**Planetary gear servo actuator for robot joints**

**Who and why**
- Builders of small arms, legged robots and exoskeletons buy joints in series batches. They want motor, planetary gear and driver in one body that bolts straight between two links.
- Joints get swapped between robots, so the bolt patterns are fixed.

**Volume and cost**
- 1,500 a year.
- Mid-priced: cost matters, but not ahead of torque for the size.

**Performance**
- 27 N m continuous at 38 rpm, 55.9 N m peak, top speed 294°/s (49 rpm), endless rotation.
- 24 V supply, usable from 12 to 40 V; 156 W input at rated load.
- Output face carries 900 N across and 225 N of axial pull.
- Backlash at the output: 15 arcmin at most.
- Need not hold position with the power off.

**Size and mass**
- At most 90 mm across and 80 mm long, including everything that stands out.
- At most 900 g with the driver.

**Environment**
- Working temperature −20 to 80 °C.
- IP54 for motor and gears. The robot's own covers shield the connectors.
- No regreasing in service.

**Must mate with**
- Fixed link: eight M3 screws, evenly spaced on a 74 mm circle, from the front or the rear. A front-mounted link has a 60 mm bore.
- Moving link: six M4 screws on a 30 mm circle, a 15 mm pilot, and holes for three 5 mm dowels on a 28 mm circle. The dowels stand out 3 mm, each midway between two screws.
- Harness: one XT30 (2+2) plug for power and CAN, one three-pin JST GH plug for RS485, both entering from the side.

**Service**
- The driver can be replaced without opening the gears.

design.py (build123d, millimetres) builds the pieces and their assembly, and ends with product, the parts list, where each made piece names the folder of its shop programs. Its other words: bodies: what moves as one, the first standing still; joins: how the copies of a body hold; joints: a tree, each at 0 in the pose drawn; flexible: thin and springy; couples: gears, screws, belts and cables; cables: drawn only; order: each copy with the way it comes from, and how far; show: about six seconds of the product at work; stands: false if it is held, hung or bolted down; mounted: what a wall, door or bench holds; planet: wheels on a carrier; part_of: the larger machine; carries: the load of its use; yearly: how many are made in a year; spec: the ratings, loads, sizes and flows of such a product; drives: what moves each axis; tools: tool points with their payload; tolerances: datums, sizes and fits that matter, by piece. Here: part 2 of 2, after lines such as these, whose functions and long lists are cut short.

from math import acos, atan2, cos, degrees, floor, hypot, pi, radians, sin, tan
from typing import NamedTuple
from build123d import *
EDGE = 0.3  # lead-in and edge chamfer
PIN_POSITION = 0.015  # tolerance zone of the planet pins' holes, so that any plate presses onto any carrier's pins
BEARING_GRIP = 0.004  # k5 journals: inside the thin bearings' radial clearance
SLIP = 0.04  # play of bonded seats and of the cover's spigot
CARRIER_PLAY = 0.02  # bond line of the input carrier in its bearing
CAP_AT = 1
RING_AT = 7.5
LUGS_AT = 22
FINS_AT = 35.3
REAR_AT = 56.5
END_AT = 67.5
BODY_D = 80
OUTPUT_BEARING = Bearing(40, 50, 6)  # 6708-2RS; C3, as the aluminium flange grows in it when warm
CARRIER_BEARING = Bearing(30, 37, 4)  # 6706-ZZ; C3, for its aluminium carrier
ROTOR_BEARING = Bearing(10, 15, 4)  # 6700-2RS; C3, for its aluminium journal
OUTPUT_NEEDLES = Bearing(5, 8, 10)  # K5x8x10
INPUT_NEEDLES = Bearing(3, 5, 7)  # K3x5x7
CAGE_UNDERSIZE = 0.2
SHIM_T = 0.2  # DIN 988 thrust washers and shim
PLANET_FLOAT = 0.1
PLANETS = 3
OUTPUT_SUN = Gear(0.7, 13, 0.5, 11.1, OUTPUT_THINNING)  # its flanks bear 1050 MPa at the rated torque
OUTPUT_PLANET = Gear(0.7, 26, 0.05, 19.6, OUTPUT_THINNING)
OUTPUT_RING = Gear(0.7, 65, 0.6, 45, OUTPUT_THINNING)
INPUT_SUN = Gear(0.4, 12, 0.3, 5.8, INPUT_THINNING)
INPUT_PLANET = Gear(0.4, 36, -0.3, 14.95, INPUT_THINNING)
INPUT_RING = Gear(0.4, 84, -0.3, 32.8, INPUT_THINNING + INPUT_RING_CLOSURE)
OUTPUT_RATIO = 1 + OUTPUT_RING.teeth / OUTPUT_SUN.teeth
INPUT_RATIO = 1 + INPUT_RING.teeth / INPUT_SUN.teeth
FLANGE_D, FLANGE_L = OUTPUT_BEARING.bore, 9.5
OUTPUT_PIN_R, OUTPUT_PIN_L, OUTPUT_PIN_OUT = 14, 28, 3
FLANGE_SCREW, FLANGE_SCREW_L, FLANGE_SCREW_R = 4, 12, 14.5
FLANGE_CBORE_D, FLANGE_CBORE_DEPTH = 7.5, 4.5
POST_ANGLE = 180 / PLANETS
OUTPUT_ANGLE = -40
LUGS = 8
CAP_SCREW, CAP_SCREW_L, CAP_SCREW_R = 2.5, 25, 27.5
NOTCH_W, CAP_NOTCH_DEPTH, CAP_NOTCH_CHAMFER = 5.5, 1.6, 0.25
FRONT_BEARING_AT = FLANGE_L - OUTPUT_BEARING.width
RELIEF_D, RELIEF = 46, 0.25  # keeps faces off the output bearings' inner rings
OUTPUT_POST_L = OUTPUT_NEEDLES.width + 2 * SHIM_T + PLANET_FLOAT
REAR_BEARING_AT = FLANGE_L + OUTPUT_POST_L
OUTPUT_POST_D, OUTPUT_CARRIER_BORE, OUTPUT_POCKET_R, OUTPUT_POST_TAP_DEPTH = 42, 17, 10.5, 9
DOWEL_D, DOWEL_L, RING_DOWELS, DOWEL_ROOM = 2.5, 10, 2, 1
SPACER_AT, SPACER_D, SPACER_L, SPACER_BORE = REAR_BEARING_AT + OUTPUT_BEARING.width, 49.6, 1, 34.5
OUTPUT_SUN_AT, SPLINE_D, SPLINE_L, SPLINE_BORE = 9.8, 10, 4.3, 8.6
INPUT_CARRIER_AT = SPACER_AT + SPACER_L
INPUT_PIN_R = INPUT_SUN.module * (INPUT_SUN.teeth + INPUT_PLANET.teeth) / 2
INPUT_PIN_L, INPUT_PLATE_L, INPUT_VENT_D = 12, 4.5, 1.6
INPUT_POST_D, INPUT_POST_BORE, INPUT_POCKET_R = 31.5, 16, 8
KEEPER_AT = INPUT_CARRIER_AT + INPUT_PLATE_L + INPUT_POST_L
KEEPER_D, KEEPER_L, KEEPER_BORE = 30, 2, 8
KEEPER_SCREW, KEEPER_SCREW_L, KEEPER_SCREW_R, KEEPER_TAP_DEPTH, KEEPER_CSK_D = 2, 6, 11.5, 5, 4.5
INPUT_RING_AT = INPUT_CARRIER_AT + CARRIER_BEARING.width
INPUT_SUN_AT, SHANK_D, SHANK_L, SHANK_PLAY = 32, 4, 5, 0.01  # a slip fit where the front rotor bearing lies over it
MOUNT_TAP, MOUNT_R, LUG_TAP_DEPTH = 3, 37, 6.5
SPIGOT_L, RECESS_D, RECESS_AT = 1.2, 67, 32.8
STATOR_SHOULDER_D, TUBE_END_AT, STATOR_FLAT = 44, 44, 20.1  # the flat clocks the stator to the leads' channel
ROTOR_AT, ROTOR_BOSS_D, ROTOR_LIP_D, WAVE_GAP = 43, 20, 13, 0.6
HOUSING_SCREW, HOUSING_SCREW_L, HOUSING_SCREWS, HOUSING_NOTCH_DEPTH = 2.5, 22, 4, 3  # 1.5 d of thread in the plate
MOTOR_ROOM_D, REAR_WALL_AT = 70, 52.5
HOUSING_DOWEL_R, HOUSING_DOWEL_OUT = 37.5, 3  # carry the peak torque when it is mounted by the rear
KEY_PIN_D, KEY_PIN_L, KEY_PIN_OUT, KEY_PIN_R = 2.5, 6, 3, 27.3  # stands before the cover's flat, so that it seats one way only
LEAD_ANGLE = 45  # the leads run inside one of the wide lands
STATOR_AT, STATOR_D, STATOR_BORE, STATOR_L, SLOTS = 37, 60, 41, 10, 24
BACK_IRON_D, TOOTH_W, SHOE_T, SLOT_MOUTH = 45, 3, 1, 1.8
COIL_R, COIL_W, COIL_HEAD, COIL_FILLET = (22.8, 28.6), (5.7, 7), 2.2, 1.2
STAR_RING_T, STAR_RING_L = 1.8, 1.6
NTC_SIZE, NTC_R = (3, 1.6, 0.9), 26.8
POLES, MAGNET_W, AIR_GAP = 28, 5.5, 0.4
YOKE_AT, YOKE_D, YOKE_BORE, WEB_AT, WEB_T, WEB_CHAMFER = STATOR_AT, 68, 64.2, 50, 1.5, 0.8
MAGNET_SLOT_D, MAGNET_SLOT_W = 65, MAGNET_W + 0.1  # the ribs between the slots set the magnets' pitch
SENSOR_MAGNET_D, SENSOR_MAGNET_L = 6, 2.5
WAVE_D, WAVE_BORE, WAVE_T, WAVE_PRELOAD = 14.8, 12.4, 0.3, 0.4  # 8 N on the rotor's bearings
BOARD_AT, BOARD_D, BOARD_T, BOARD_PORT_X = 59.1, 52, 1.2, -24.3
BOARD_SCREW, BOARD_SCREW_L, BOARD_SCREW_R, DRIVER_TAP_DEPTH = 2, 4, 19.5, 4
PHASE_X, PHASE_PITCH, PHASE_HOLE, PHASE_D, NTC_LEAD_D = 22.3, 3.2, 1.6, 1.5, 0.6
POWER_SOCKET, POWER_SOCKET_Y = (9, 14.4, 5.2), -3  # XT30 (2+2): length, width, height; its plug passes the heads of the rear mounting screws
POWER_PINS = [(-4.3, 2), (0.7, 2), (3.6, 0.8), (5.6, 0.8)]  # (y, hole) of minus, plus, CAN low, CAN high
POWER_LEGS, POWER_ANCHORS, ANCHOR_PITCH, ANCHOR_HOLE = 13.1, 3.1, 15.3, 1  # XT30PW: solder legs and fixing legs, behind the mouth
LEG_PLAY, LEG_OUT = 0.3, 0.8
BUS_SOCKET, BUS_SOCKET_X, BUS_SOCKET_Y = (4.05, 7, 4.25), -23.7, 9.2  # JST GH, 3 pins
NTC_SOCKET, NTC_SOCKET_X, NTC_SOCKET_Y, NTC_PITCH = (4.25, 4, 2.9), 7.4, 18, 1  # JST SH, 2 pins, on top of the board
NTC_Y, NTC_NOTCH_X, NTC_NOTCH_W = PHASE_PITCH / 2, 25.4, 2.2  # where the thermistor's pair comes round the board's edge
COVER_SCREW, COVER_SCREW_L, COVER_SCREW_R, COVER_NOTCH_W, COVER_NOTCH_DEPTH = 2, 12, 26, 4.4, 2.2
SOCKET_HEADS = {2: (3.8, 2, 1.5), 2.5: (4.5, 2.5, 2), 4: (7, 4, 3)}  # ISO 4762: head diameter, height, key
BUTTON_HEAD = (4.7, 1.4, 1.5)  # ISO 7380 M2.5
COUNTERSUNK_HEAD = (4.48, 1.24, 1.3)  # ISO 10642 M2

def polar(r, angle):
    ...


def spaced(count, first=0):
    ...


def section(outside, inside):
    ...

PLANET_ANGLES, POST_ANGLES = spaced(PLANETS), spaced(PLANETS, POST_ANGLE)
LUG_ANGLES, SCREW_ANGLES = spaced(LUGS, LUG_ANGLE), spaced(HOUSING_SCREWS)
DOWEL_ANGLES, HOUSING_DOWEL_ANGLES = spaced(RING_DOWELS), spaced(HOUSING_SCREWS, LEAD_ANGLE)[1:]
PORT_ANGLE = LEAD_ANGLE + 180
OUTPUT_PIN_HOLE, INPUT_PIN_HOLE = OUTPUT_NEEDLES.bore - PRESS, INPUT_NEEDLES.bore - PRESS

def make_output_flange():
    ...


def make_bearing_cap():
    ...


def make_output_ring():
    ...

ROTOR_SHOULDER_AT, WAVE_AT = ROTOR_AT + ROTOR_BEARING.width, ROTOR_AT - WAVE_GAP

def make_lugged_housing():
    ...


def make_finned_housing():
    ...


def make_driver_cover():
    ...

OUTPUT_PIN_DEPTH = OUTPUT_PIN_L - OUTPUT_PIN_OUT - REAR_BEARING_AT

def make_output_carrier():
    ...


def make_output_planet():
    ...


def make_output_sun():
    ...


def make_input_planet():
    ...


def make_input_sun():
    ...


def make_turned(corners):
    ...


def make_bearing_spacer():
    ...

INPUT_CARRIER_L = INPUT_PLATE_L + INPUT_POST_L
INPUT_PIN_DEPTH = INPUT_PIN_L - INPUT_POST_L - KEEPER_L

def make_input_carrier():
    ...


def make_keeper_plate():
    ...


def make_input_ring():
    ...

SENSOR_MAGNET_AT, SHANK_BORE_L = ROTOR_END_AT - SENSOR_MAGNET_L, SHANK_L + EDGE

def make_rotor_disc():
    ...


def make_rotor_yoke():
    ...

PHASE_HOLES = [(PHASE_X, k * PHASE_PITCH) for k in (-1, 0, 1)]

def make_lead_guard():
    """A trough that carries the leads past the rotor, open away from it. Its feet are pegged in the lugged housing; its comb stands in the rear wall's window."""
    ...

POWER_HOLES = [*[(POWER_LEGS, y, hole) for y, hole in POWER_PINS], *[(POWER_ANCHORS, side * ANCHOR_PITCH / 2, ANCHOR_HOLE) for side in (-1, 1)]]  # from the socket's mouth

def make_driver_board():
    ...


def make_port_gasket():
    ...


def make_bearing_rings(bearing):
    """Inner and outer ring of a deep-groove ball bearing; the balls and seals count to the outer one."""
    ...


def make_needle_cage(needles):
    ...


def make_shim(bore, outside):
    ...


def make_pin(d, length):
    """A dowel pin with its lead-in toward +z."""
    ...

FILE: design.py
def make_screw(d, length, head, top, key):
    """A socket screw with its shank toward -z; head: the corners of the head's outside, up to z = top."""
    with BuildPart() as screw:
        revolve(section([(d, -length, d / 8), *head], [(0, -length), (0, top)]), axis=Axis.Z)
        with BuildSketch(Plane.XY.offset(top)):
            RegularPolygon(key / 2, 6, major_radius=False)
        extrude(amount=-0.65 * key, mode=Mode.SUBTRACT)
    return screw.part


def make_cap_head_screw(d, length):
    across, high, key = SOCKET_HEADS[d]
    return make_screw(d, length, [(d, 0), (across, 0), (across, high, high / 10)], high, key)


def make_countersunk_screw(d, length):
    across, high, key = COUNTERSUNK_HEAD
    return make_screw(d, length, [(d, -high), (across, 0)], 0, key)


def make_button_head_screw(d, length):
    across, high, key = BUTTON_HEAD
    with BuildPart() as screw:
        add(make_screw(d, length, [(d, 0), (across, 0), (across, high)], high, key))
        with BuildSketch(Plane.XZ):
            with BuildLine():
                crown = RadiusArc((across / 2, high / 6), (0.85 * key, high), -across / 2)
                Polyline(crown @ 1, (across, high), (across, high / 6), crown @ 0)
            make_face()
        revolve(axis=Axis.Z, mode=Mode.SUBTRACT)
    return screw.part


def make_stator_core():
    with BuildSketch() as bore:
        Circle(STATOR_BORE / 2)
        with Locations(Rot(0, 0, PORT_ANGLE) * Pos(STATOR_FLAT, 0)):
            Rectangle(1, STATOR_BORE, align=(Align.MIN, Align.CENTER), mode=Mode.SUBTRACT)
    with BuildPart() as core:
        with BuildSketch():
            Circle(STATOR_D / 2)
            Circle(STATOR_D / 2 - SHOE_T, mode=Mode.SUBTRACT)
            with PolarLocations(STATOR_D / 2, SLOTS, 180 / SLOTS):
                Rectangle(4 * SHOE_T, SLOT_MOUTH, mode=Mode.SUBTRACT)
            with PolarLocations((STATOR_BORE + STATOR_D) / 4, SLOTS):
                Rectangle((STATOR_D - STATOR_BORE) / 2 - SHOE_T, TOOTH_W)
            Circle(BACK_IRON_D / 2)
            add(bore.sketch, mode=Mode.SUBTRACT)
        extrude(amount=STATOR_L)
        chamfer([e for e in core.edges().filter_by(Plane.XY) if hypot(e.center().X, e.center().Y) < STATOR_BORE / 2 + 0.01], EDGE)
    return core.part


def make_winding():
    with BuildPart() as coil:
        for r, width in zip(COIL_R, COIL_W):
            with BuildSketch(Plane.YZ.offset(r)), Locations((0, STATOR_L / 2)):
                RectangleRounded(width, STATOR_L + 2 * COIL_HEAD, COIL_FILLET)
        loft(ruled=True)
        Box(STATOR_D, TOOTH_W, STATOR_L, align=(Align.MIN, Align.CENTER, Align.MIN), mode=Mode.SUBTRACT)
    with BuildPart() as winding:
        with BuildSketch(Plane.XY.offset(-COIL_HEAD - STAR_RING_L)):  # the laced coil links and star point
            Circle(COIL_R[0] + STAR_RING_T)
            Circle(COIL_R[0] + 0.3, mode=Mode.SUBTRACT)
        extrude(amount=STAR_RING_L + COIL_FILLET)
        with PolarLocations(0, SLOTS):
            add(coil.part)
    return winding.part


def make_thermistor():
    with BuildPart() as chip:
        Box(*NTC_SIZE, align=(Align.CENTER, Align.CENTER, Align.MAX))
    return chip.part


def make_rotor_magnet():
    with BuildPart() as magnet:
        with BuildSketch():
            Circle((MAGNET_SLOT_D - SLIP) / 2)
            Circle(STATOR_D / 2 + AIR_GAP, mode=Mode.SUBTRACT)
            Rectangle(MAGNET_SLOT_D, MAGNET_W, align=(Align.MIN, Align.CENTER), mode=Mode.INTERSECT)
        extrude(amount=STATOR_L)
    return magnet.part


def make_wave_washer():
    """Drawn higher than its gap by the preload."""
    height = WAVE_GAP + WAVE_PRELOAD - WAVE_T
    wave = [(k * WAVE_D / 8, height * (1 + cos(k * pi / 4)) / 2) for k in range(-5, 6)]
    with BuildPart() as washer:
        with BuildSketch(Plane.XZ):
            with BuildLine():
                low, high = Spline(*wave), Spline(*[(x, z + WAVE_T) for x, z in wave])
                Line(low @ 0, high @ 0)
                Line(low @ 1, high @ 1)
            make_face()
        extrude(amount=WAVE_D, both=True)
        with BuildSketch():
            Circle(WAVE_D / 2)
            Circle(WAVE_BORE / 2, mode=Mode.SUBTRACT)
        extrude(amount=2 * WAVE_GAP, both=True, mode=Mode.INTERSECT)
    return washer.part


def make_socket(size, pins, wall=0.5):
    """A side-entry socket with its mouth at x = 0 toward -x and two keying corners; pins: (y, diameter)."""
    length, width, height = size
    depth = 0.7 * length
    with BuildPart() as socket:
        Box(length, width, height, align=(Align.MIN, Align.CENTER, Align.MIN))
        with BuildSketch(Plane.YZ) as mouth:
            with Locations((0, height / 2)):
                Rectangle(width - 2 * wall, height - 2 * wall)
            chamfer(mouth.vertices().group_by(Axis.X)[0], height / 6)
        extrude(amount=depth, mode=Mode.SUBTRACT)
        with BuildSketch(Plane.YZ.offset(depth)):
            for y, d in pins:
                with Locations((y, height / 2)):
                    Circle(d / 2)
        extrude(amount=wall - depth)
    return socket.part


def make_power_socket():
    length, _, height = POWER_SOCKET
    with BuildPart() as socket:
        add(make_socket(POWER_SOCKET, POWER_PINS))
        for y, hole in POWER_PINS:
            with BuildSketch(Plane.YZ.offset(length)), Locations((y, height / 2)):
                Rectangle(hole, hole)
            extrude(amount=POWER_LEGS + hole / 2 - length)
        with Locations((POWER_ANCHORS, 0, 0)):
            with Locations(*[(0, side * ANCHOR_PITCH / 2) for side in (-1, 1)]):
                Box(ANCHOR_HOLE, ANCHOR_HOLE, height / 2, align=(Align.CENTER, Align.CENTER, Align.MIN))
        for x, y, hole in POWER_HOLES:
            with BuildSketch(Plane.XY.offset(height / 2)), Locations((x, y)):
                Circle((hole - LEG_PLAY) / 2)
            extrude(amount=-height / 2 - BOARD_T - LEG_OUT)
    return socket.part


BUS_PINS = [(k * 1.25, 0.4) for k in (-1, 0, 1)]
NTC_PINS = [(k * NTC_PITCH / 2, 0.3) for k in (-1, 1)]

# Places. The actuator lies on its side with the flange toward -y.
AXIS = Location((0, 0, BODY_D / 2), (-90, 0, 0))
INPUT_ANGLE = 180 / OUTPUT_SUN.teeth + OUTPUT_RATIO * OUTPUT_ANGLE
ROTOR_ANGLE = 180 / INPUT_SUN.teeth + INPUT_RATIO * INPUT_ANGLE
OUTPUT_PINS, OUTPUT_POSTS = spaced(PLANETS, OUTPUT_ANGLE), spaced(PLANETS, OUTPUT_ANGLE + POST_ANGLE)
INPUT_PINS, INPUT_POSTS = spaced(PLANETS, INPUT_ANGLE), spaced(PLANETS, INPUT_ANGLE + POST_ANGLE)
OUTPUT_SPIN, INPUT_SPIN = -OUTPUT_RING.teeth / OUTPUT_PLANET.teeth, -INPUT_RING.teeth / INPUT_PLANET.teeth
OUTPUT_PLANET_AT = FLANGE_L + SHIM_T + PLANET_FLOAT / 2
INPUT_FLOOR_AT = INPUT_CARRIER_AT + INPUT_PLATE_L
INPUT_PLANET_AT = INPUT_FLOOR_AT + SHIM_T + PLANET_FLOAT / 2
FORWARD = Rot(180, 0, 0)  # a screw whose head faces the front, or a pin whose lead-in does


def at(station, angle=0, radius=0, spin=0):
    return AXIS * Rot(0, 0, angle) * Pos(radius, 0, station) * Rot(0, 0, spin)


def on_board(x, y, station):
    return at(station, LEAD_ANGLE) * Pos(x, y)


DOWEL_PLACES = [*[at(LUGS_AT - DOWEL_L / 2, a, CAP_SCREW_R) for a in DOWEL_ANGLES],
                *[at(FINS_AT - HOUSING_DOWEL_OUT, a, HOUSING_DOWEL_R) for a in HOUSING_DOWEL_ANGLES]]

if __name__ == "__main__":
    output_inner, output_outer = make_bearing_rings(OUTPUT_BEARING)
    carrier_inner, carrier_outer = make_bearing_rings(CARRIER_BEARING)
    rotor_inner, rotor_outer = make_bearing_rings(ROTOR_BEARING)
    output_planet, input_planet = make_output_planet(), make_input_planet()
    output_needles, input_needles = make_needle_cage(OUTPUT_NEEDLES), make_needle_cage(INPUT_NEEDLES)
    output_washer, input_washer = [make_shim(needles.bore, 2 * needles.bore) for needles in (OUTPUT_NEEDLES, INPUT_NEEDLES)]
    output_pin, input_pin = make_pin(OUTPUT_NEEDLES.bore, OUTPUT_PIN_L), make_pin(INPUT_NEEDLES.bore, INPUT_PIN_L)
    dowel, magnet = make_pin(DOWEL_D, DOWEL_L), make_rotor_magnet()
    flange_screw = make_cap_head_screw(FLANGE_SCREW, FLANGE_SCREW_L)
    cap_screw = make_button_head_screw(CAP_SCREW, CAP_SCREW_L)
    keeper_screw = make_countersunk_screw(KEEPER_SCREW, KEEPER_SCREW_L)
    housing_screw = make_cap_head_screw(HOUSING_SCREW, HOUSING_SCREW_L)
    board_screw = make_cap_head_screw(BOARD_SCREW, BOARD_SCREW_L)
    cover_screw = make_cap_head_screw(COVER_SCREW, COVER_SCREW_L)
    assembly = Compound(children=[
        at(LUGS_AT) * make_lugged_housing(),  # Lugged housing-1
        at(FINS_AT) * make_finned_housing(),  # Finned housing-1
        at(RING_AT) * make_output_ring(),  # Output ring-1
        at(CAP_AT) * make_bearing_cap(),  # Bearing cap-1
        *[at(CAP_AT + CAP_NOTCH_DEPTH, a, CAP_SCREW_R) * FORWARD * cap_screw for a in LUG_ANGLES],  # Cap screw
        *[place * dowel for place in DOWEL_PLACES],  # Dowel
        *[at(REAR_AT - HOUSING_NOTCH_DEPTH, a, MOUNT_R) * housing_screw for a in SCREW_ANGLES],  # Housing screw
        at(0, OUTPUT_ANGLE) * make_output_flange(),  # Output flange-1
        at(FLANGE_L, OUTPUT_ANGLE) * make_output_carrier(),  # Output carrier-1
        *[at(FLANGE_CBORE_DEPTH, a, FLANGE_SCREW_R) * FORWARD * flange_screw for a in OUTPUT_POSTS],  # Flange screw
        *[at(-OUTPUT_PIN_OUT, a, OUTPUT_PIN_R) * output_pin for a in OUTPUT_PINS],  # Output pin
        *[at(OUTPUT_PLANET_AT, a, OUTPUT_PIN_R, OUTPUT_SPIN * a) * output_planet for a in OUTPUT_PINS],  # Output planet
        *[at(OUTPUT_PLANET_AT + CAGE_UNDERSIZE / 2, a, OUTPUT_PIN_R) * output_needles for a in OUTPUT_PINS],  # Output needle cage
        *[at(z, a, OUTPUT_PIN_R) * output_washer for z in (REAR_BEARING_AT - SHIM_T, FLANGE_L) for a in OUTPUT_PINS],  # Output thrust washer
        *[at(z) * output_inner for z in (FRONT_BEARING_AT, REAR_BEARING_AT)],  # Output bearing inner
        *[at(z) * output_outer for z in (FRONT_BEARING_AT, REAR_BEARING_AT)],  # Output bearing outer
        at(SPACER_AT) * make_bearing_spacer(),  # Bearing spacer-1
        at(FRONT_BEARING_AT - SHIM_T) * make_shim(RELIEF_D, OUTPUT_BEARING.outside),  # Bearing shim-1
        at(OUTPUT_SUN_AT, INPUT_ANGLE) * make_output_sun(),  # Output sun-1
        at(INPUT_CARRIER_AT, INPUT_ANGLE) * make_input_carrier(),  # Input carrier-1
        at(INPUT_CARRIER_AT) * carrier_inner,  # Carrier bearing inner-1
        at(INPUT_CARRIER_AT) * carrier_outer,  # Carrier bearing outer-1
        at(INPUT_RING_AT) * make_input_ring(),  # Input ring-1
        *[at(KEEPER_AT + KEEPER_L, a, INPUT_PIN_R) * FORWARD * input_pin for a in INPUT_PINS],  # Input pin
        *[at(INPUT_PLANET_AT, a, INPUT_PIN_R, INPUT_SPIN * a) * input_planet for a in INPUT_PINS],  # Input planet
        *[at(INPUT_PLANET_AT + CAGE_UNDERSIZE / 2, a, INPUT_PIN_R) * input_needles for a in INPUT_PINS],  # Input needle cage
        *[at(z, a, INPUT_PIN_R) * input_washer for z in (INPUT_FLOOR_AT, KEEPER_AT - SHIM_T) for a in INPUT_PINS],  # Input thrust washer
        at(KEEPER_AT, INPUT_ANGLE) * make_keeper_plate(),  # Keeper plate-1
        *[at(KEEPER_AT + KEEPER_L, a, KEEPER_SCREW_R) * keeper_screw for a in INPUT_POSTS],  # Keeper screw
        at(INPUT_SUN_AT, ROTOR_ANGLE) * make_input_sun(),  # Input sun-1
        at(ROTOR_AT, ROTOR_ANGLE) * make_rotor_disc(),  # Rotor disc-1
        at(YOKE_AT) * make_rotor_yoke(),  # Rotor yoke-1
        *[at(STATOR_AT, a) * magnet for a in spaced(POLES)],  # Rotor magnet
        at(SENSOR_MAGNET_AT) * make_turned(([(SENSOR_MAGNET_D, 0, 0.2), (SENSOR_MAGNET_D, SENSOR_MAGNET_L, 0.2)], [(0, 0), (0, SENSOR_MAGNET_L)])),  # Encoder magnet-1
        *[at(z) * rotor_inner for z in (ROTOR_AT, REAR_WALL_AT)],  # Rotor bearing inner
        *[at(z) * rotor_outer for z in (ROTOR_AT, REAR_WALL_AT)],  # Rotor bearing outer
        at(WAVE_AT - WAVE_PRELOAD / 2) * make_wave_washer(),  # Wave washer-1
        at(STATOR_AT) * make_stator_core(),  # Stator core-1
        at(STATOR_AT) * make_winding(),  # Stator winding-1
        on_board(NTC_R, NTC_Y, STATOR_AT - COIL_HEAD) * make_thermistor(),  # Thermistor-1
        at(RECESS_AT, LEAD_ANGLE) * make_lead_guard(),  # Lead guard-1
        at(BOARD_AT, LEAD_ANGLE) * make_driver_board(),  # Driver board-1
        on_board(BOARD_PORT_X, POWER_SOCKET_Y, BOARD_AT + BOARD_T) * make_power_socket(),  # Power socket-1
        on_board(BUS_SOCKET_X, BUS_SOCKET_Y, BOARD_AT + BOARD_T) * make_socket(BUS_SOCKET, BUS_PINS),  # Bus socket-1
        on_board(NTC_SOCKET_X, NTC_SOCKET_Y, BOARD_AT + BOARD_T) * Rot(0, 0, 90) * make_socket(NTC_SOCKET, NTC_PINS),  # Thermistor socket-1
        on_board(BOARD_PORT_X, 0, REAR_AT) * Plane.YZ.location * make_port_gasket(),  # Port gasket-1
        *[at(BOARD_AT + BOARD_T, a, BOARD_SCREW_R) * board_screw for a in SCREW_ANGLES],  # Board screw
        at(REAR_AT + KEY_PIN_OUT, PORT_ANGLE, KEY_PIN_R) * FORWARD * make_pin(KEY_PIN_D, KEY_PIN_L),  # Key pin-1
        at(REAR_AT, LEAD_ANGLE) * make_driver_cover(),  # Driver cover-1
        *[at(END_AT - COVER_NOTCH_DEPTH, a, COVER_SCREW_R) * cover_screw for a in SCREW_ANGLES],  # Cover screw
    ])


def copies(name, count, first=1):
    return [f"{name}-{k}" for k in range(first, first + count)]


def point(station, angle=0, radius=0):
    return list(at(station, angle, radius).position)


def hinge(name, on, angle=0, radius=0):
    return {"name": name, "type": "hinge", "on": on, "moves": name, "at": point(0, angle, radius), "axis": [0, 1, 0]}


def made(name, material, finish):
    return {name: {"folder": name.lower().replace(" ", "_"), "material": material, "finish": finish}}


def ball_bearing(name, number, bearing, grams):
    sold_as = f"ball bearing {number} {bearing.bore}x{bearing.outside}x{bearing.width}"
    return {f"{name} {ring}": {"bought": sold_as, "material": "bearing steel 100Cr6", "finish": "steel", "grams": grams * share} for ring, share in (("inner", 0.4), ("outer", 0.6))}


def pin_pattern(d, radius, z, face, journal=None):
    """Three planet pin holes, placed from the face between plate and posts and from the bearing's journal, or else from each other.
    face and journal: (diameter, z)."""
    holes = [[*polar(radius + d / 2, a), z] for a in PLANET_ANGLES]
    seat = [*polar(face[0] / 2 - 1, POST_ANGLE), face[1]]
    register = [[journal[0] / 2, 0, journal[1]]] if journal else holes[:2]
    return {"datums": [seat, *register], "features": [{"at": hole, "position": PIN_POSITION} for hole in holes]}


def lead(d, finish, stops):
    """A wire; stops: (x, y, station, direction) as on the board."""
    plane = at(0, LEAD_ANGLE)
    through = [["frame", list(on_board(x, y, z).position), list((plane * Pos(way)).position - plane.position)] for x, y, z, way in stops]
    return {"d": d, "finish": finish, "through": through}


LEAD_BEND, LEAD_R, LEAD_FRONT_AT, LEAD_REAR_AT = 4.7, 37, 33.9, 54.35
NTC_BEND, NTC_ARCH_AT, NTC_SWEEP = 2, 64.5, 9
OUT, IN, UP, ACROSS = (1, 0, 0), (-1, 0, 0), (0, 0, 1), (0, 1, 0)


def round_the_rotor(y):
    return [(LEAD_R - LEAD_BEND, y, LEAD_FRONT_AT, OUT), (LEAD_R, y, LEAD_FRONT_AT + LEAD_BEND, UP),
            (LEAD_R, y, LEAD_REAR_AT - LEAD_BEND, UP), (LEAD_R - LEAD_BEND, y, LEAD_REAR_AT, IN)]


def phase_way(y):
    return [(COIL_R[0] + STAR_RING_T, y, LEAD_FRONT_AT, OUT), *round_the_rotor(y), (PHASE_X + LEAD_BEND, y, LEAD_REAR_AT, IN),
            (PHASE_X, y, LEAD_REAR_AT + LEAD_BEND, UP), (PHASE_X, y, BOARD_AT + BOARD_T, UP)]


def thermistor_way(side):
    """Up through the board's notch, then in a slack arch over the bridge to the socket."""
    y, x, level = NTC_Y + side, NTC_SOCKET_X + side, BOARD_AT + BOARD_T + NTC_SOCKET[2] / 2
    return [(NTC_R + NTC_SIZE[0] / 2, y, STATOR_AT - COIL_HEAD - NTC_SIZE[2] / 2, OUT), *round_the_rotor(y), (NTC_NOTCH_X + NTC_BEND, y, LEAD_REAR_AT, IN),
            (NTC_NOTCH_X, y, LEAD_REAR_AT + NTC_BEND, UP), (NTC_NOTCH_X, y, NTC_ARCH_AT - NTC_BEND, UP), (NTC_NOTCH_X - NTC_BEND, y, NTC_ARCH_AT, IN),
            (x + NTC_SWEEP, y, NTC_ARCH_AT, IN), (x, y + NTC_SWEEP, NTC_ARCH_AT - NTC_BEND, ACROSS), (x, NTC_SOCKET_Y + 1, level, ACROSS)]


FRONT, REAR, PORT_WAY = [0, -1, 0], [0, 1, 0], list(at(0, LEAD_ANGLE, -1).position - AXIS.position)
EACH = range(1, PLANETS + 1)
IN_HUB, IN_WALL = copies("Dowel", RING_DOWELS), copies("Dowel", len(HOUSING_DOWEL_ANGLES), RING_DOWELS + 1)
BLACK, STATOR = "#1f2125 anodised aluminium", "frameless motor stator 6010, 24 slots, wound in star, 24 V 156 W"

product = {
    "name": "Planetary joint actuator, 80 mm, 48:1",
    "yearly": 1500,
    "part_of": "robot arm or leg",
    "stands": False,
    "mounted": ["Lugged housing-1"],
    "pieces": {
        **made("Lugged housing", "aluminium 6061-T6", BLACK),
        **made("Finned housing", "aluminium 6061-T6", BLACK),
        **made("Bearing cap", "aluminium 6061-T6", BLACK),
        **made("Driver cover", "aluminium 6061-T6", BLACK),
        **made("Output flange", "aluminium 7075-T6", "aluminium"),
        **made("Output ring", "alloy steel 42CrMo4", "#9c9791 steel"),
        **made("Output carrier", "alloy steel 42CrMo4", "steel"),
        **made("Output planet", "case-hardening steel 16MnCr5", "steel"),
        **made("Output sun", "case-hardening steel 16MnCr5", "steel"),
        **made("Bearing spacer", "aluminium 6061-T6", "aluminium"),
        **made("Input carrier", "aluminium 7075-T6", "aluminium"),
        **made("Keeper plate", "aluminium 7075-T6", "aluminium"),
        **made("Input ring", "alloy steel 42CrMo4", "steel"),
        **made("Input planet", "case-hardening steel 16MnCr5", "steel"),
        **made("Input sun", "case-hardening steel 16MnCr5", "steel"),
        **made("Rotor disc", "aluminium 6061-T6", "aluminium"),
        **made("Rotor yoke", "mild steel S235", "zinc steel"),
        **made("Lead guard", "PA6-GF30", "black plastic"),
        **made("Driver board", "FR4", "green"),
        **made("Port gasket", "foam", "black rubber"),  # closed-cell silicone sponge
        **ball_bearing("Output bearing", "6708-2RS C3", OUTPUT_BEARING, 23),
        **ball_bearing("Carrier bearing", "6706-ZZ C3", CARRIER_BEARING, 7),
        **ball_bearing("Rotor bearing", "6700-2RS C3", ROTOR_BEARING, 1.9),
        "Output needle cage": {"bought": "needle roller bearing K5x8x10", "material": "bearing steel 100Cr6", "finish": "steel", "grams": 0.9},
        "Input needle cage": {"bought": "needle roller bearing K3x5x7", "material": "bearing steel 100Cr6", "finish": "steel", "grams": 0.3},
        "Output thrust washer": {"bought": "hardened shim washer DIN 988 5x10x0.2", "material": "spring steel", "finish": "steel"},
        "Input thrust washer": {"bought": "hardened shim washer DIN 988 3x6x0.2", "material": "spring steel", "finish": "steel"},

        "Output pin": {"bought": "hardened dowel pin ISO 8734 5x28, ground to h6", "material": "bearing steel 100Cr6", "finish": "steel"},
        "Input pin": {"bought": "hardened dowel pin ISO 8734 3x12, ground to h6", "material": "bearing steel 100Cr6", "finish": "steel"},
        "Dowel": {"bought": "hardened dowel pin ISO 8734 2.5x10, ground to h6", "material": "bearing steel 100Cr6", "finish": "steel"},
        "Bearing shim": {"bought": "outer-ring bearing shim 46x50x0.2", "material": "spring steel", "finish": "steel"},  # picked from 0.1 to 0.3, in steps of 0.02
        "Key pin": {"bought": "hardened dowel pin ISO 8734 2.5x6, ground to h6", "material": "bearing steel 100Cr6", "finish": "steel"},
        "Wave washer": {"bought": "wave spring washer 12.4x14.8x0.3, 1 high", "material": "spring steel", "finish": "blackened steel", "flexible": True},
        "Cap screw": {"bought": "ISO7380 M2.5x25", "finish": "#77787b steel"},
        "Flange screw": {"bought": "ISO4762 M4x12", "finish": "blackened steel"},
        "Housing screw": {"bought": "ISO4762 M2.5x22", "finish": "dark grey steel"},
        "Keeper screw": {"bought": "ISO10642 M2x6", "finish": "blackened steel"},
        "Board screw": {"bought": "ISO4762 M2x4"},
        "Cover screw": {"bought": "ISO4762 M2x12", "finish": "dark grey steel"},
        "Stator core": {"bought": STATOR, "material": "silicon steel", "finish": "#3f6b52 paint", "grams": 58},
        "Stator winding": {"bought": STATOR, "material": "copper", "finish": "copper", "grams": 38},
        "Thermistor": {"bought": "NTC thermistor 10k with leads and JST SH plug", "finish": "black plastic"},
        "Rotor magnet": {"bought": "neodymium arc magnet N45SH 10x5.5x2", "material": "neodymium", "finish": "nickel", "grams": 0.85},  # north and south face inward by turns
        "Encoder magnet": {"bought": "MAGNET 6x2.5"},  # magnetised across its diameter
        "Power socket": {"bought": "XT30 (2+2) board socket, side entry, 15 A", "material": "PA6", "finish": "#e0b020 plastic", "grams": 1.8},
        "Bus socket": {"bought": "JST GH socket SM03B-GHS-TB", "material": "PA6", "finish": "#e8e0cc plastic", "grams": 0.2},
        "Thermistor socket": {"bought": "JST SH socket SM02B-SRSS-TB", "material": "PA6", "finish": "#e8e0cc plastic", "grams": 0.1},
    },
    "bodies": {
        "frame": ["Lugged housing-1"],
        "output": ["Output flange-1", "Output carrier-1", *copies("Flange screw", PLANETS), *copies("Output pin", PLANETS),
                   *copies("Output thrust washer", 2 * PLANETS), *copies("Output bearing inner", 2)],
        **{f"output planet {k}": [f"Output planet-{k}", f"Output needle cage-{k}"] for k in EACH},
        "input carrier": ["Input carrier-1", "Output sun-1", "Keeper plate-1", "Carrier bearing inner-1", *copies("Input pin", PLANETS),
                          *copies("Keeper screw", PLANETS), *copies("Input thrust washer", 2 * PLANETS)],
        **{f"input planet {k}": [f"Input planet-{k}", f"Input needle cage-{k}"] for k in EACH},
        "rotor": ["Rotor disc-1", "Rotor yoke-1", "Input sun-1", "Encoder magnet-1", *copies("Rotor magnet", POLES), *copies("Rotor bearing inner", 2)],
    },
    # All screws take medium threadlocker: M2 at 0.3 N m, M2.5 at 0.9 (the cap's button heads at 0.7, by hand), M4 at 3.5.
    # The four faces between cap, ring, housings and cover are wiped with a flange sealant that stays soft.
    "joins": [
        ["Input ring-1", "Lugged housing-1", "press"],  # its pilot centres it, its knurl takes the torque
        *[[dowel, "Finned housing-1", "press"] for dowel in IN_WALL],
        ["Key pin-1", "Finned housing-1", "press"],
        ["Lead guard-1", "Lugged housing-1", "glue"],
        *[[dowel, "Lugged housing-1", "press"] for dowel in IN_HUB],
        ["Stator core-1", "Lugged housing-1", "glue"],
        ["Thermistor-1", "Stator winding-1", "glue"],
        *[[socket, "Driver board-1", "solder"] for socket in ("Power socket-1", "Bus socket-1", "Thermistor socket-1")],
        ["Port gasket-1", "Power socket-1", "press"],  # stretched over both sockets, then squeezed by the cover
        ["Output bearing inner-1", "Output flange-1", "press"],
        ["Output bearing inner-2", "Output carrier-1", "press"],
        *[[pin, plate, "press"] for pin in copies("Output pin", PLANETS) for plate in ("Output carrier-1", "Output flange-1")],
        ["Output sun-1", "Input carrier-1", "glue"],  # the spline drives; retaining compound fills its play
        ["Carrier bearing inner-1", "Input carrier-1", "glue"],  # retaining compound holds the carrier against its shoulder, also when the aluminium shrinks in the cold
        *[[pin, plate, "press"] for pin in copies("Input pin", PLANETS) for plate in ("Input carrier-1", "Keeper plate-1")],
        ["Input sun-1", "Rotor disc-1", "press"],  # on its knurl; retaining compound fills the shank's play
        ["Rotor yoke-1", "Rotor disc-1", "glue"],
        ["Encoder magnet-1", "Rotor disc-1", "glue"],
        *[[ring, "Rotor disc-1", "press"] for ring in copies("Rotor bearing inner", 2)],
        *[[pole, "Rotor yoke-1", "glue"] for pole in copies("Rotor magnet", POLES)],
    ],
    "tolerances": {
        "Output flange": pin_pattern(OUTPUT_PIN_HOLE, OUTPUT_PIN_R, FLANGE_L / 2, (FLANGE_D, FLANGE_L), (FLANGE_D + BEARING_GRIP, FLANGE_L / 2)),
        "Output carrier": pin_pattern(OUTPUT_PIN_HOLE, OUTPUT_PIN_R, OUTPUT_POST_L + OUTPUT_PIN_DEPTH / 2, (OUTPUT_POST_D, 0),
                                      (FLANGE_D + BEARING_GRIP, OUTPUT_POST_L + OUTPUT_BEARING.width / 2)),
        "Input carrier": pin_pattern(INPUT_PIN_HOLE, INPUT_PIN_R, INPUT_PLATE_L - INPUT_PIN_DEPTH / 2, (INPUT_POST_D, INPUT_CARRIER_L),
                                     (CARRIER_BEARING.bore - CARRIER_PLAY, CARRIER_BEARING.width / 2)),
        "Keeper plate": pin_pattern(INPUT_PIN_HOLE, INPUT_PIN_R, KEEPER_L / 2, (KEEPER_D, 0)),
    },
    "joints": [
        hinge("output", "frame"),
        *[hinge(f"output planet {k}", "output", a, OUTPUT_PIN_R) for k, a in zip(EACH, OUTPUT_PINS)],
        hinge("input carrier", "frame"),
        *[hinge(f"input planet {k}", "input carrier", a, INPUT_PIN_R) for k, a in zip(EACH, INPUT_PINS)],
        hinge("rotor", "frame"),
    ],
    "couples": [
        *[{"follows": f"output planet {k}", "drive": "output", "ratio": OUTPUT_SPIN, "between": [f"Output planet-{k}", "Output ring-1"], "planet": True} for k in EACH],
        {"follows": "input carrier", "drive": "output", "ratio": OUTPUT_RATIO, "between": ["Output sun-1", "Output planet-1"], "planet": True},
        *[{"follows": f"input planet {k}", "drive": "input carrier", "ratio": INPUT_SPIN, "between": [f"Input planet-{k}", "Input ring-1"], "planet": True} for k in EACH],
        {"follows": "rotor", "drive": "input carrier", "ratio": INPUT_RATIO, "between": ["Input sun-1", "Input planet-1"], "planet": True},
    ],
    "drives": [{"joint": "output", "by": ["Stator core-1", "Rotor yoke-1"], "rated": 27, "peak": 55.9, "speed": 294, "brake": False}],
    "tools": [{"on": "Output flange-1", "at": point(0), "payload_kg": 23}],
    "carries": [{"on": ["Output flange-1"], "newtons": 900}],
    # Supply: 24 V (12 to 40), 6.5 A rated, from the robot through the XT30 (2+2) socket, which also brings CAN; RS485 has the JST GH socket.
    #   There is no fuse or stop input: the robot's fuse and contactor cut this rail, and its battery takes the braking current.
    #   With the rail cut, the bridge shorts the winding at 43 V; a 5 kW surge diode holds the rail under 52 V at 13.5 A and bears the rotor's 2 J.
    #   The rail's capacitors are 100 V ceramics, its transistors and chips are rated 60 V.
    # 3.3 V, 0.15 A: from the board's step-down converter, for controller, encoder and transceivers.
    # Motor: the board's six-transistor bridge, 13.5 A peak, through three 0.75 mm2 leads soldered into the board from above.
    #   Plated holes under the transistors lead their heat through the board, to the putty on the finned housing's land.
    # Winding thermistor: an analogue input, through two thin leads and the JST SH socket on top of the board.
    # Encoder: a chip under the board, on the controller's SPI, facing the magnet in the rotor.
    "cables": [
        *[lead(PHASE_D, "black rubber", phase_way(y)) for _, y in PHASE_HOLES],
        *[lead(NTC_LEAD_D, "white plastic", thermistor_way(side)) for side, _ in NTC_PINS],
    ],
    "order": [
        {"put": ["Lugged housing-1"]},
        {"put": ["Input ring-1"], "from": FRONT, "travel": 25},
        {"put": IN_HUB, "from": FRONT, "travel": 12},
        {"group": "stator", "steps": [
            {"put": ["Stator core-1", "Stator winding-1"]},
            {"put": ["Thermistor-1"], "from": FRONT, "travel": 5}]},
        {"put": ["@stator"], "from": REAR, "travel": 20},
        {"put": ["Wave washer-1"], "from": REAR, "travel": 10},  # lies on the floor of the bearing's seat
        {"group": "rotor", "steps": [
            {"put": ["Rotor disc-1"]},
            {"put": ["Input sun-1"], "from": FRONT, "travel": 15},
            {"put": ["Rotor bearing inner-1", "Rotor bearing outer-1"], "from": FRONT, "travel": 20},
            {"put": ["Rotor bearing inner-2", "Rotor bearing outer-2"], "from": REAR, "travel": 10},
            {"put": ["Encoder magnet-1"], "from": REAR, "travel": 10},
            {"put": ["Rotor yoke-1"], "from": FRONT, "travel": 22},
            {"put": copies("Rotor magnet", POLES), "from": FRONT, "travel": 20}]},  # then it is balanced
        # A 12 mm guide sleeve, piloted in the still empty gear seats, takes the sun and lets the rotor down against the magnets' pull.
        {"put": ["@rotor"], "from": REAR, "travel": 25},
        # The leads are laid into the open guard and bedded in silicone; its comb holds the phases' ends upright for the board.
        {"put": ["Lead guard-1"], "from": REAR, "travel": 25},
        {"group": "rear housing", "steps": [
            {"put": ["Finned housing-1"]},
            {"put": IN_WALL, "from": FRONT, "travel": 12},
            {"put": ["Key pin-1"], "from": REAR, "travel": 8}]},
        # The thermistor's plug and the comb pass through the window, which is then sealed with silicone.
        {"put": ["@rear housing"], "from": REAR, "travel": 30},
        {"put": copies("Housing screw", HOUSING_SCREWS), "from": REAR, "travel": 32},
        # Teeth, needle cages and thrust washers are packed for life with NLGI 1 synthetic EP gear grease: 1 g in this stage, 2.5 g in the next.
        {"group": "input stage", "steps": [
            {"put": ["Input carrier-1"]},
            {"put": copies("Input pin", PLANETS), "from": REAR, "travel": 20},
            {"put": copies("Input thrust washer", PLANETS), "from": REAR, "travel": 15},
            {"put": copies("Input needle cage", PLANETS), "from": REAR, "travel": 15},
            {"put": copies("Input planet", PLANETS), "from": REAR, "travel": 15},
            {"put": copies("Input thrust washer", PLANETS, PLANETS + 1), "from": REAR, "travel": 10},
            {"put": ["Keeper plate-1"], "from": REAR, "travel": 10},
            {"put": copies("Keeper screw", PLANETS), "from": REAR, "travel": 10},
            {"put": ["Carrier bearing inner-1", "Carrier bearing outer-1"], "from": FRONT, "travel": 10},  # its bond cures with the sun's, before the stage is greased
            {"put": ["Output sun-1"], "from": FRONT, "travel": 10}]},
        {"put": ["@input stage"], "from": FRONT, "travel": 25},
        {"put": ["Bearing spacer-1"], "from": FRONT, "travel": 25},
        # Pins and flange are pressed with the bare carrier on the table; the bearings follow, each by its inner ring, up to the posts.
        {"group": "output stage", "steps": [
            {"put": ["Output carrier-1"]},
            {"put": copies("Output pin", PLANETS), "from": FRONT, "travel": 20},
            {"put": copies("Output thrust washer", PLANETS), "from": FRONT, "travel": 28},
            {"put": copies("Output needle cage", PLANETS), "from": FRONT, "travel": 28},
            {"put": copies("Output planet", PLANETS), "from": FRONT, "travel": 28},
            {"put": copies("Output thrust washer", PLANETS, PLANETS + 1), "from": FRONT, "travel": 18},
            {"put": ["Output flange-1"], "from": FRONT, "travel": 18},
            {"put": copies("Flange screw", PLANETS), "from": FRONT, "travel": 22},
            {"put": ["Output ring-1"], "from": FRONT, "travel": 28},
            {"put": ["Output bearing inner-1", "Output bearing outer-1"], "from": FRONT, "travel": 15},
            {"put": ["Output bearing inner-2", "Output bearing outer-2"], "from": REAR, "travel": 10}]},
        {"put": ["@output stage"], "from": FRONT, "travel": 22},
        # The shim is picked by how far the front bearing stands out of the ring, and is held in the cap's seat by grease.
        {"group": "cap", "steps": [
            {"put": ["Bearing cap-1"]},
            {"put": ["Bearing shim-1"], "from": REAR, "travel": 8}]},
        {"put": ["@cap"], "from": FRONT, "travel": 15},
        {"put": copies("Cap screw", LUGS), "from": FRONT, "travel": 35},
        {"group": "driver", "steps": [
            {"put": ["Driver board-1"]},
            {"put": ["Power socket-1", "Bus socket-1", "Thermistor socket-1"], "from": REAR, "travel": 10},
            {"put": ["Port gasket-1"], "from": PORT_WAY, "travel": 6}]},
        # Heat-conducting putty of 3 W/mK is laid on the land under the bridge; the board squeezes it to 0.5 mm.
        {"put": ["@driver"], "from": REAR, "travel": 15},
        {"put": copies("Board screw", HOUSING_SCREWS), "from": REAR, "travel": 15},  # then the phases are soldered and the thermistor is plugged in
        {"put": ["Driver cover-1"], "from": REAR, "travel": 15},
        {"put": copies("Cover screw", HOUSING_SCREWS), "from": REAR, "travel": 18},
    ],
    "show": [
        {"move": {"output": 90}, "seconds": 1.2},
        {"move": {"output": -90}, "seconds": 1.8},
        {"move": {"output": 360}, "seconds": 3, "steady": True},
    ],
    "spec": {
        "size": [BODY_D, END_AT + OUTPUT_PIN_OUT, BODY_D],
        "grams": 777,
        "volts": 24,
        "watts": 156,
        "ip": 54,  # of motor and reducer, which are closed off from the driver; the robot shields the sockets
        "loads": [{"joint": "output", "newton_metres": 55.9}, {"on": "Output flange-1", "newtons": 225, "way": FRONT, "at": point(0)}],
        "mates": [["Lugged housing-1", "PCD 74"], ["Finned housing-1", "PCD 74"], ["Output flange-1", "PCD 30"]],
    },
}
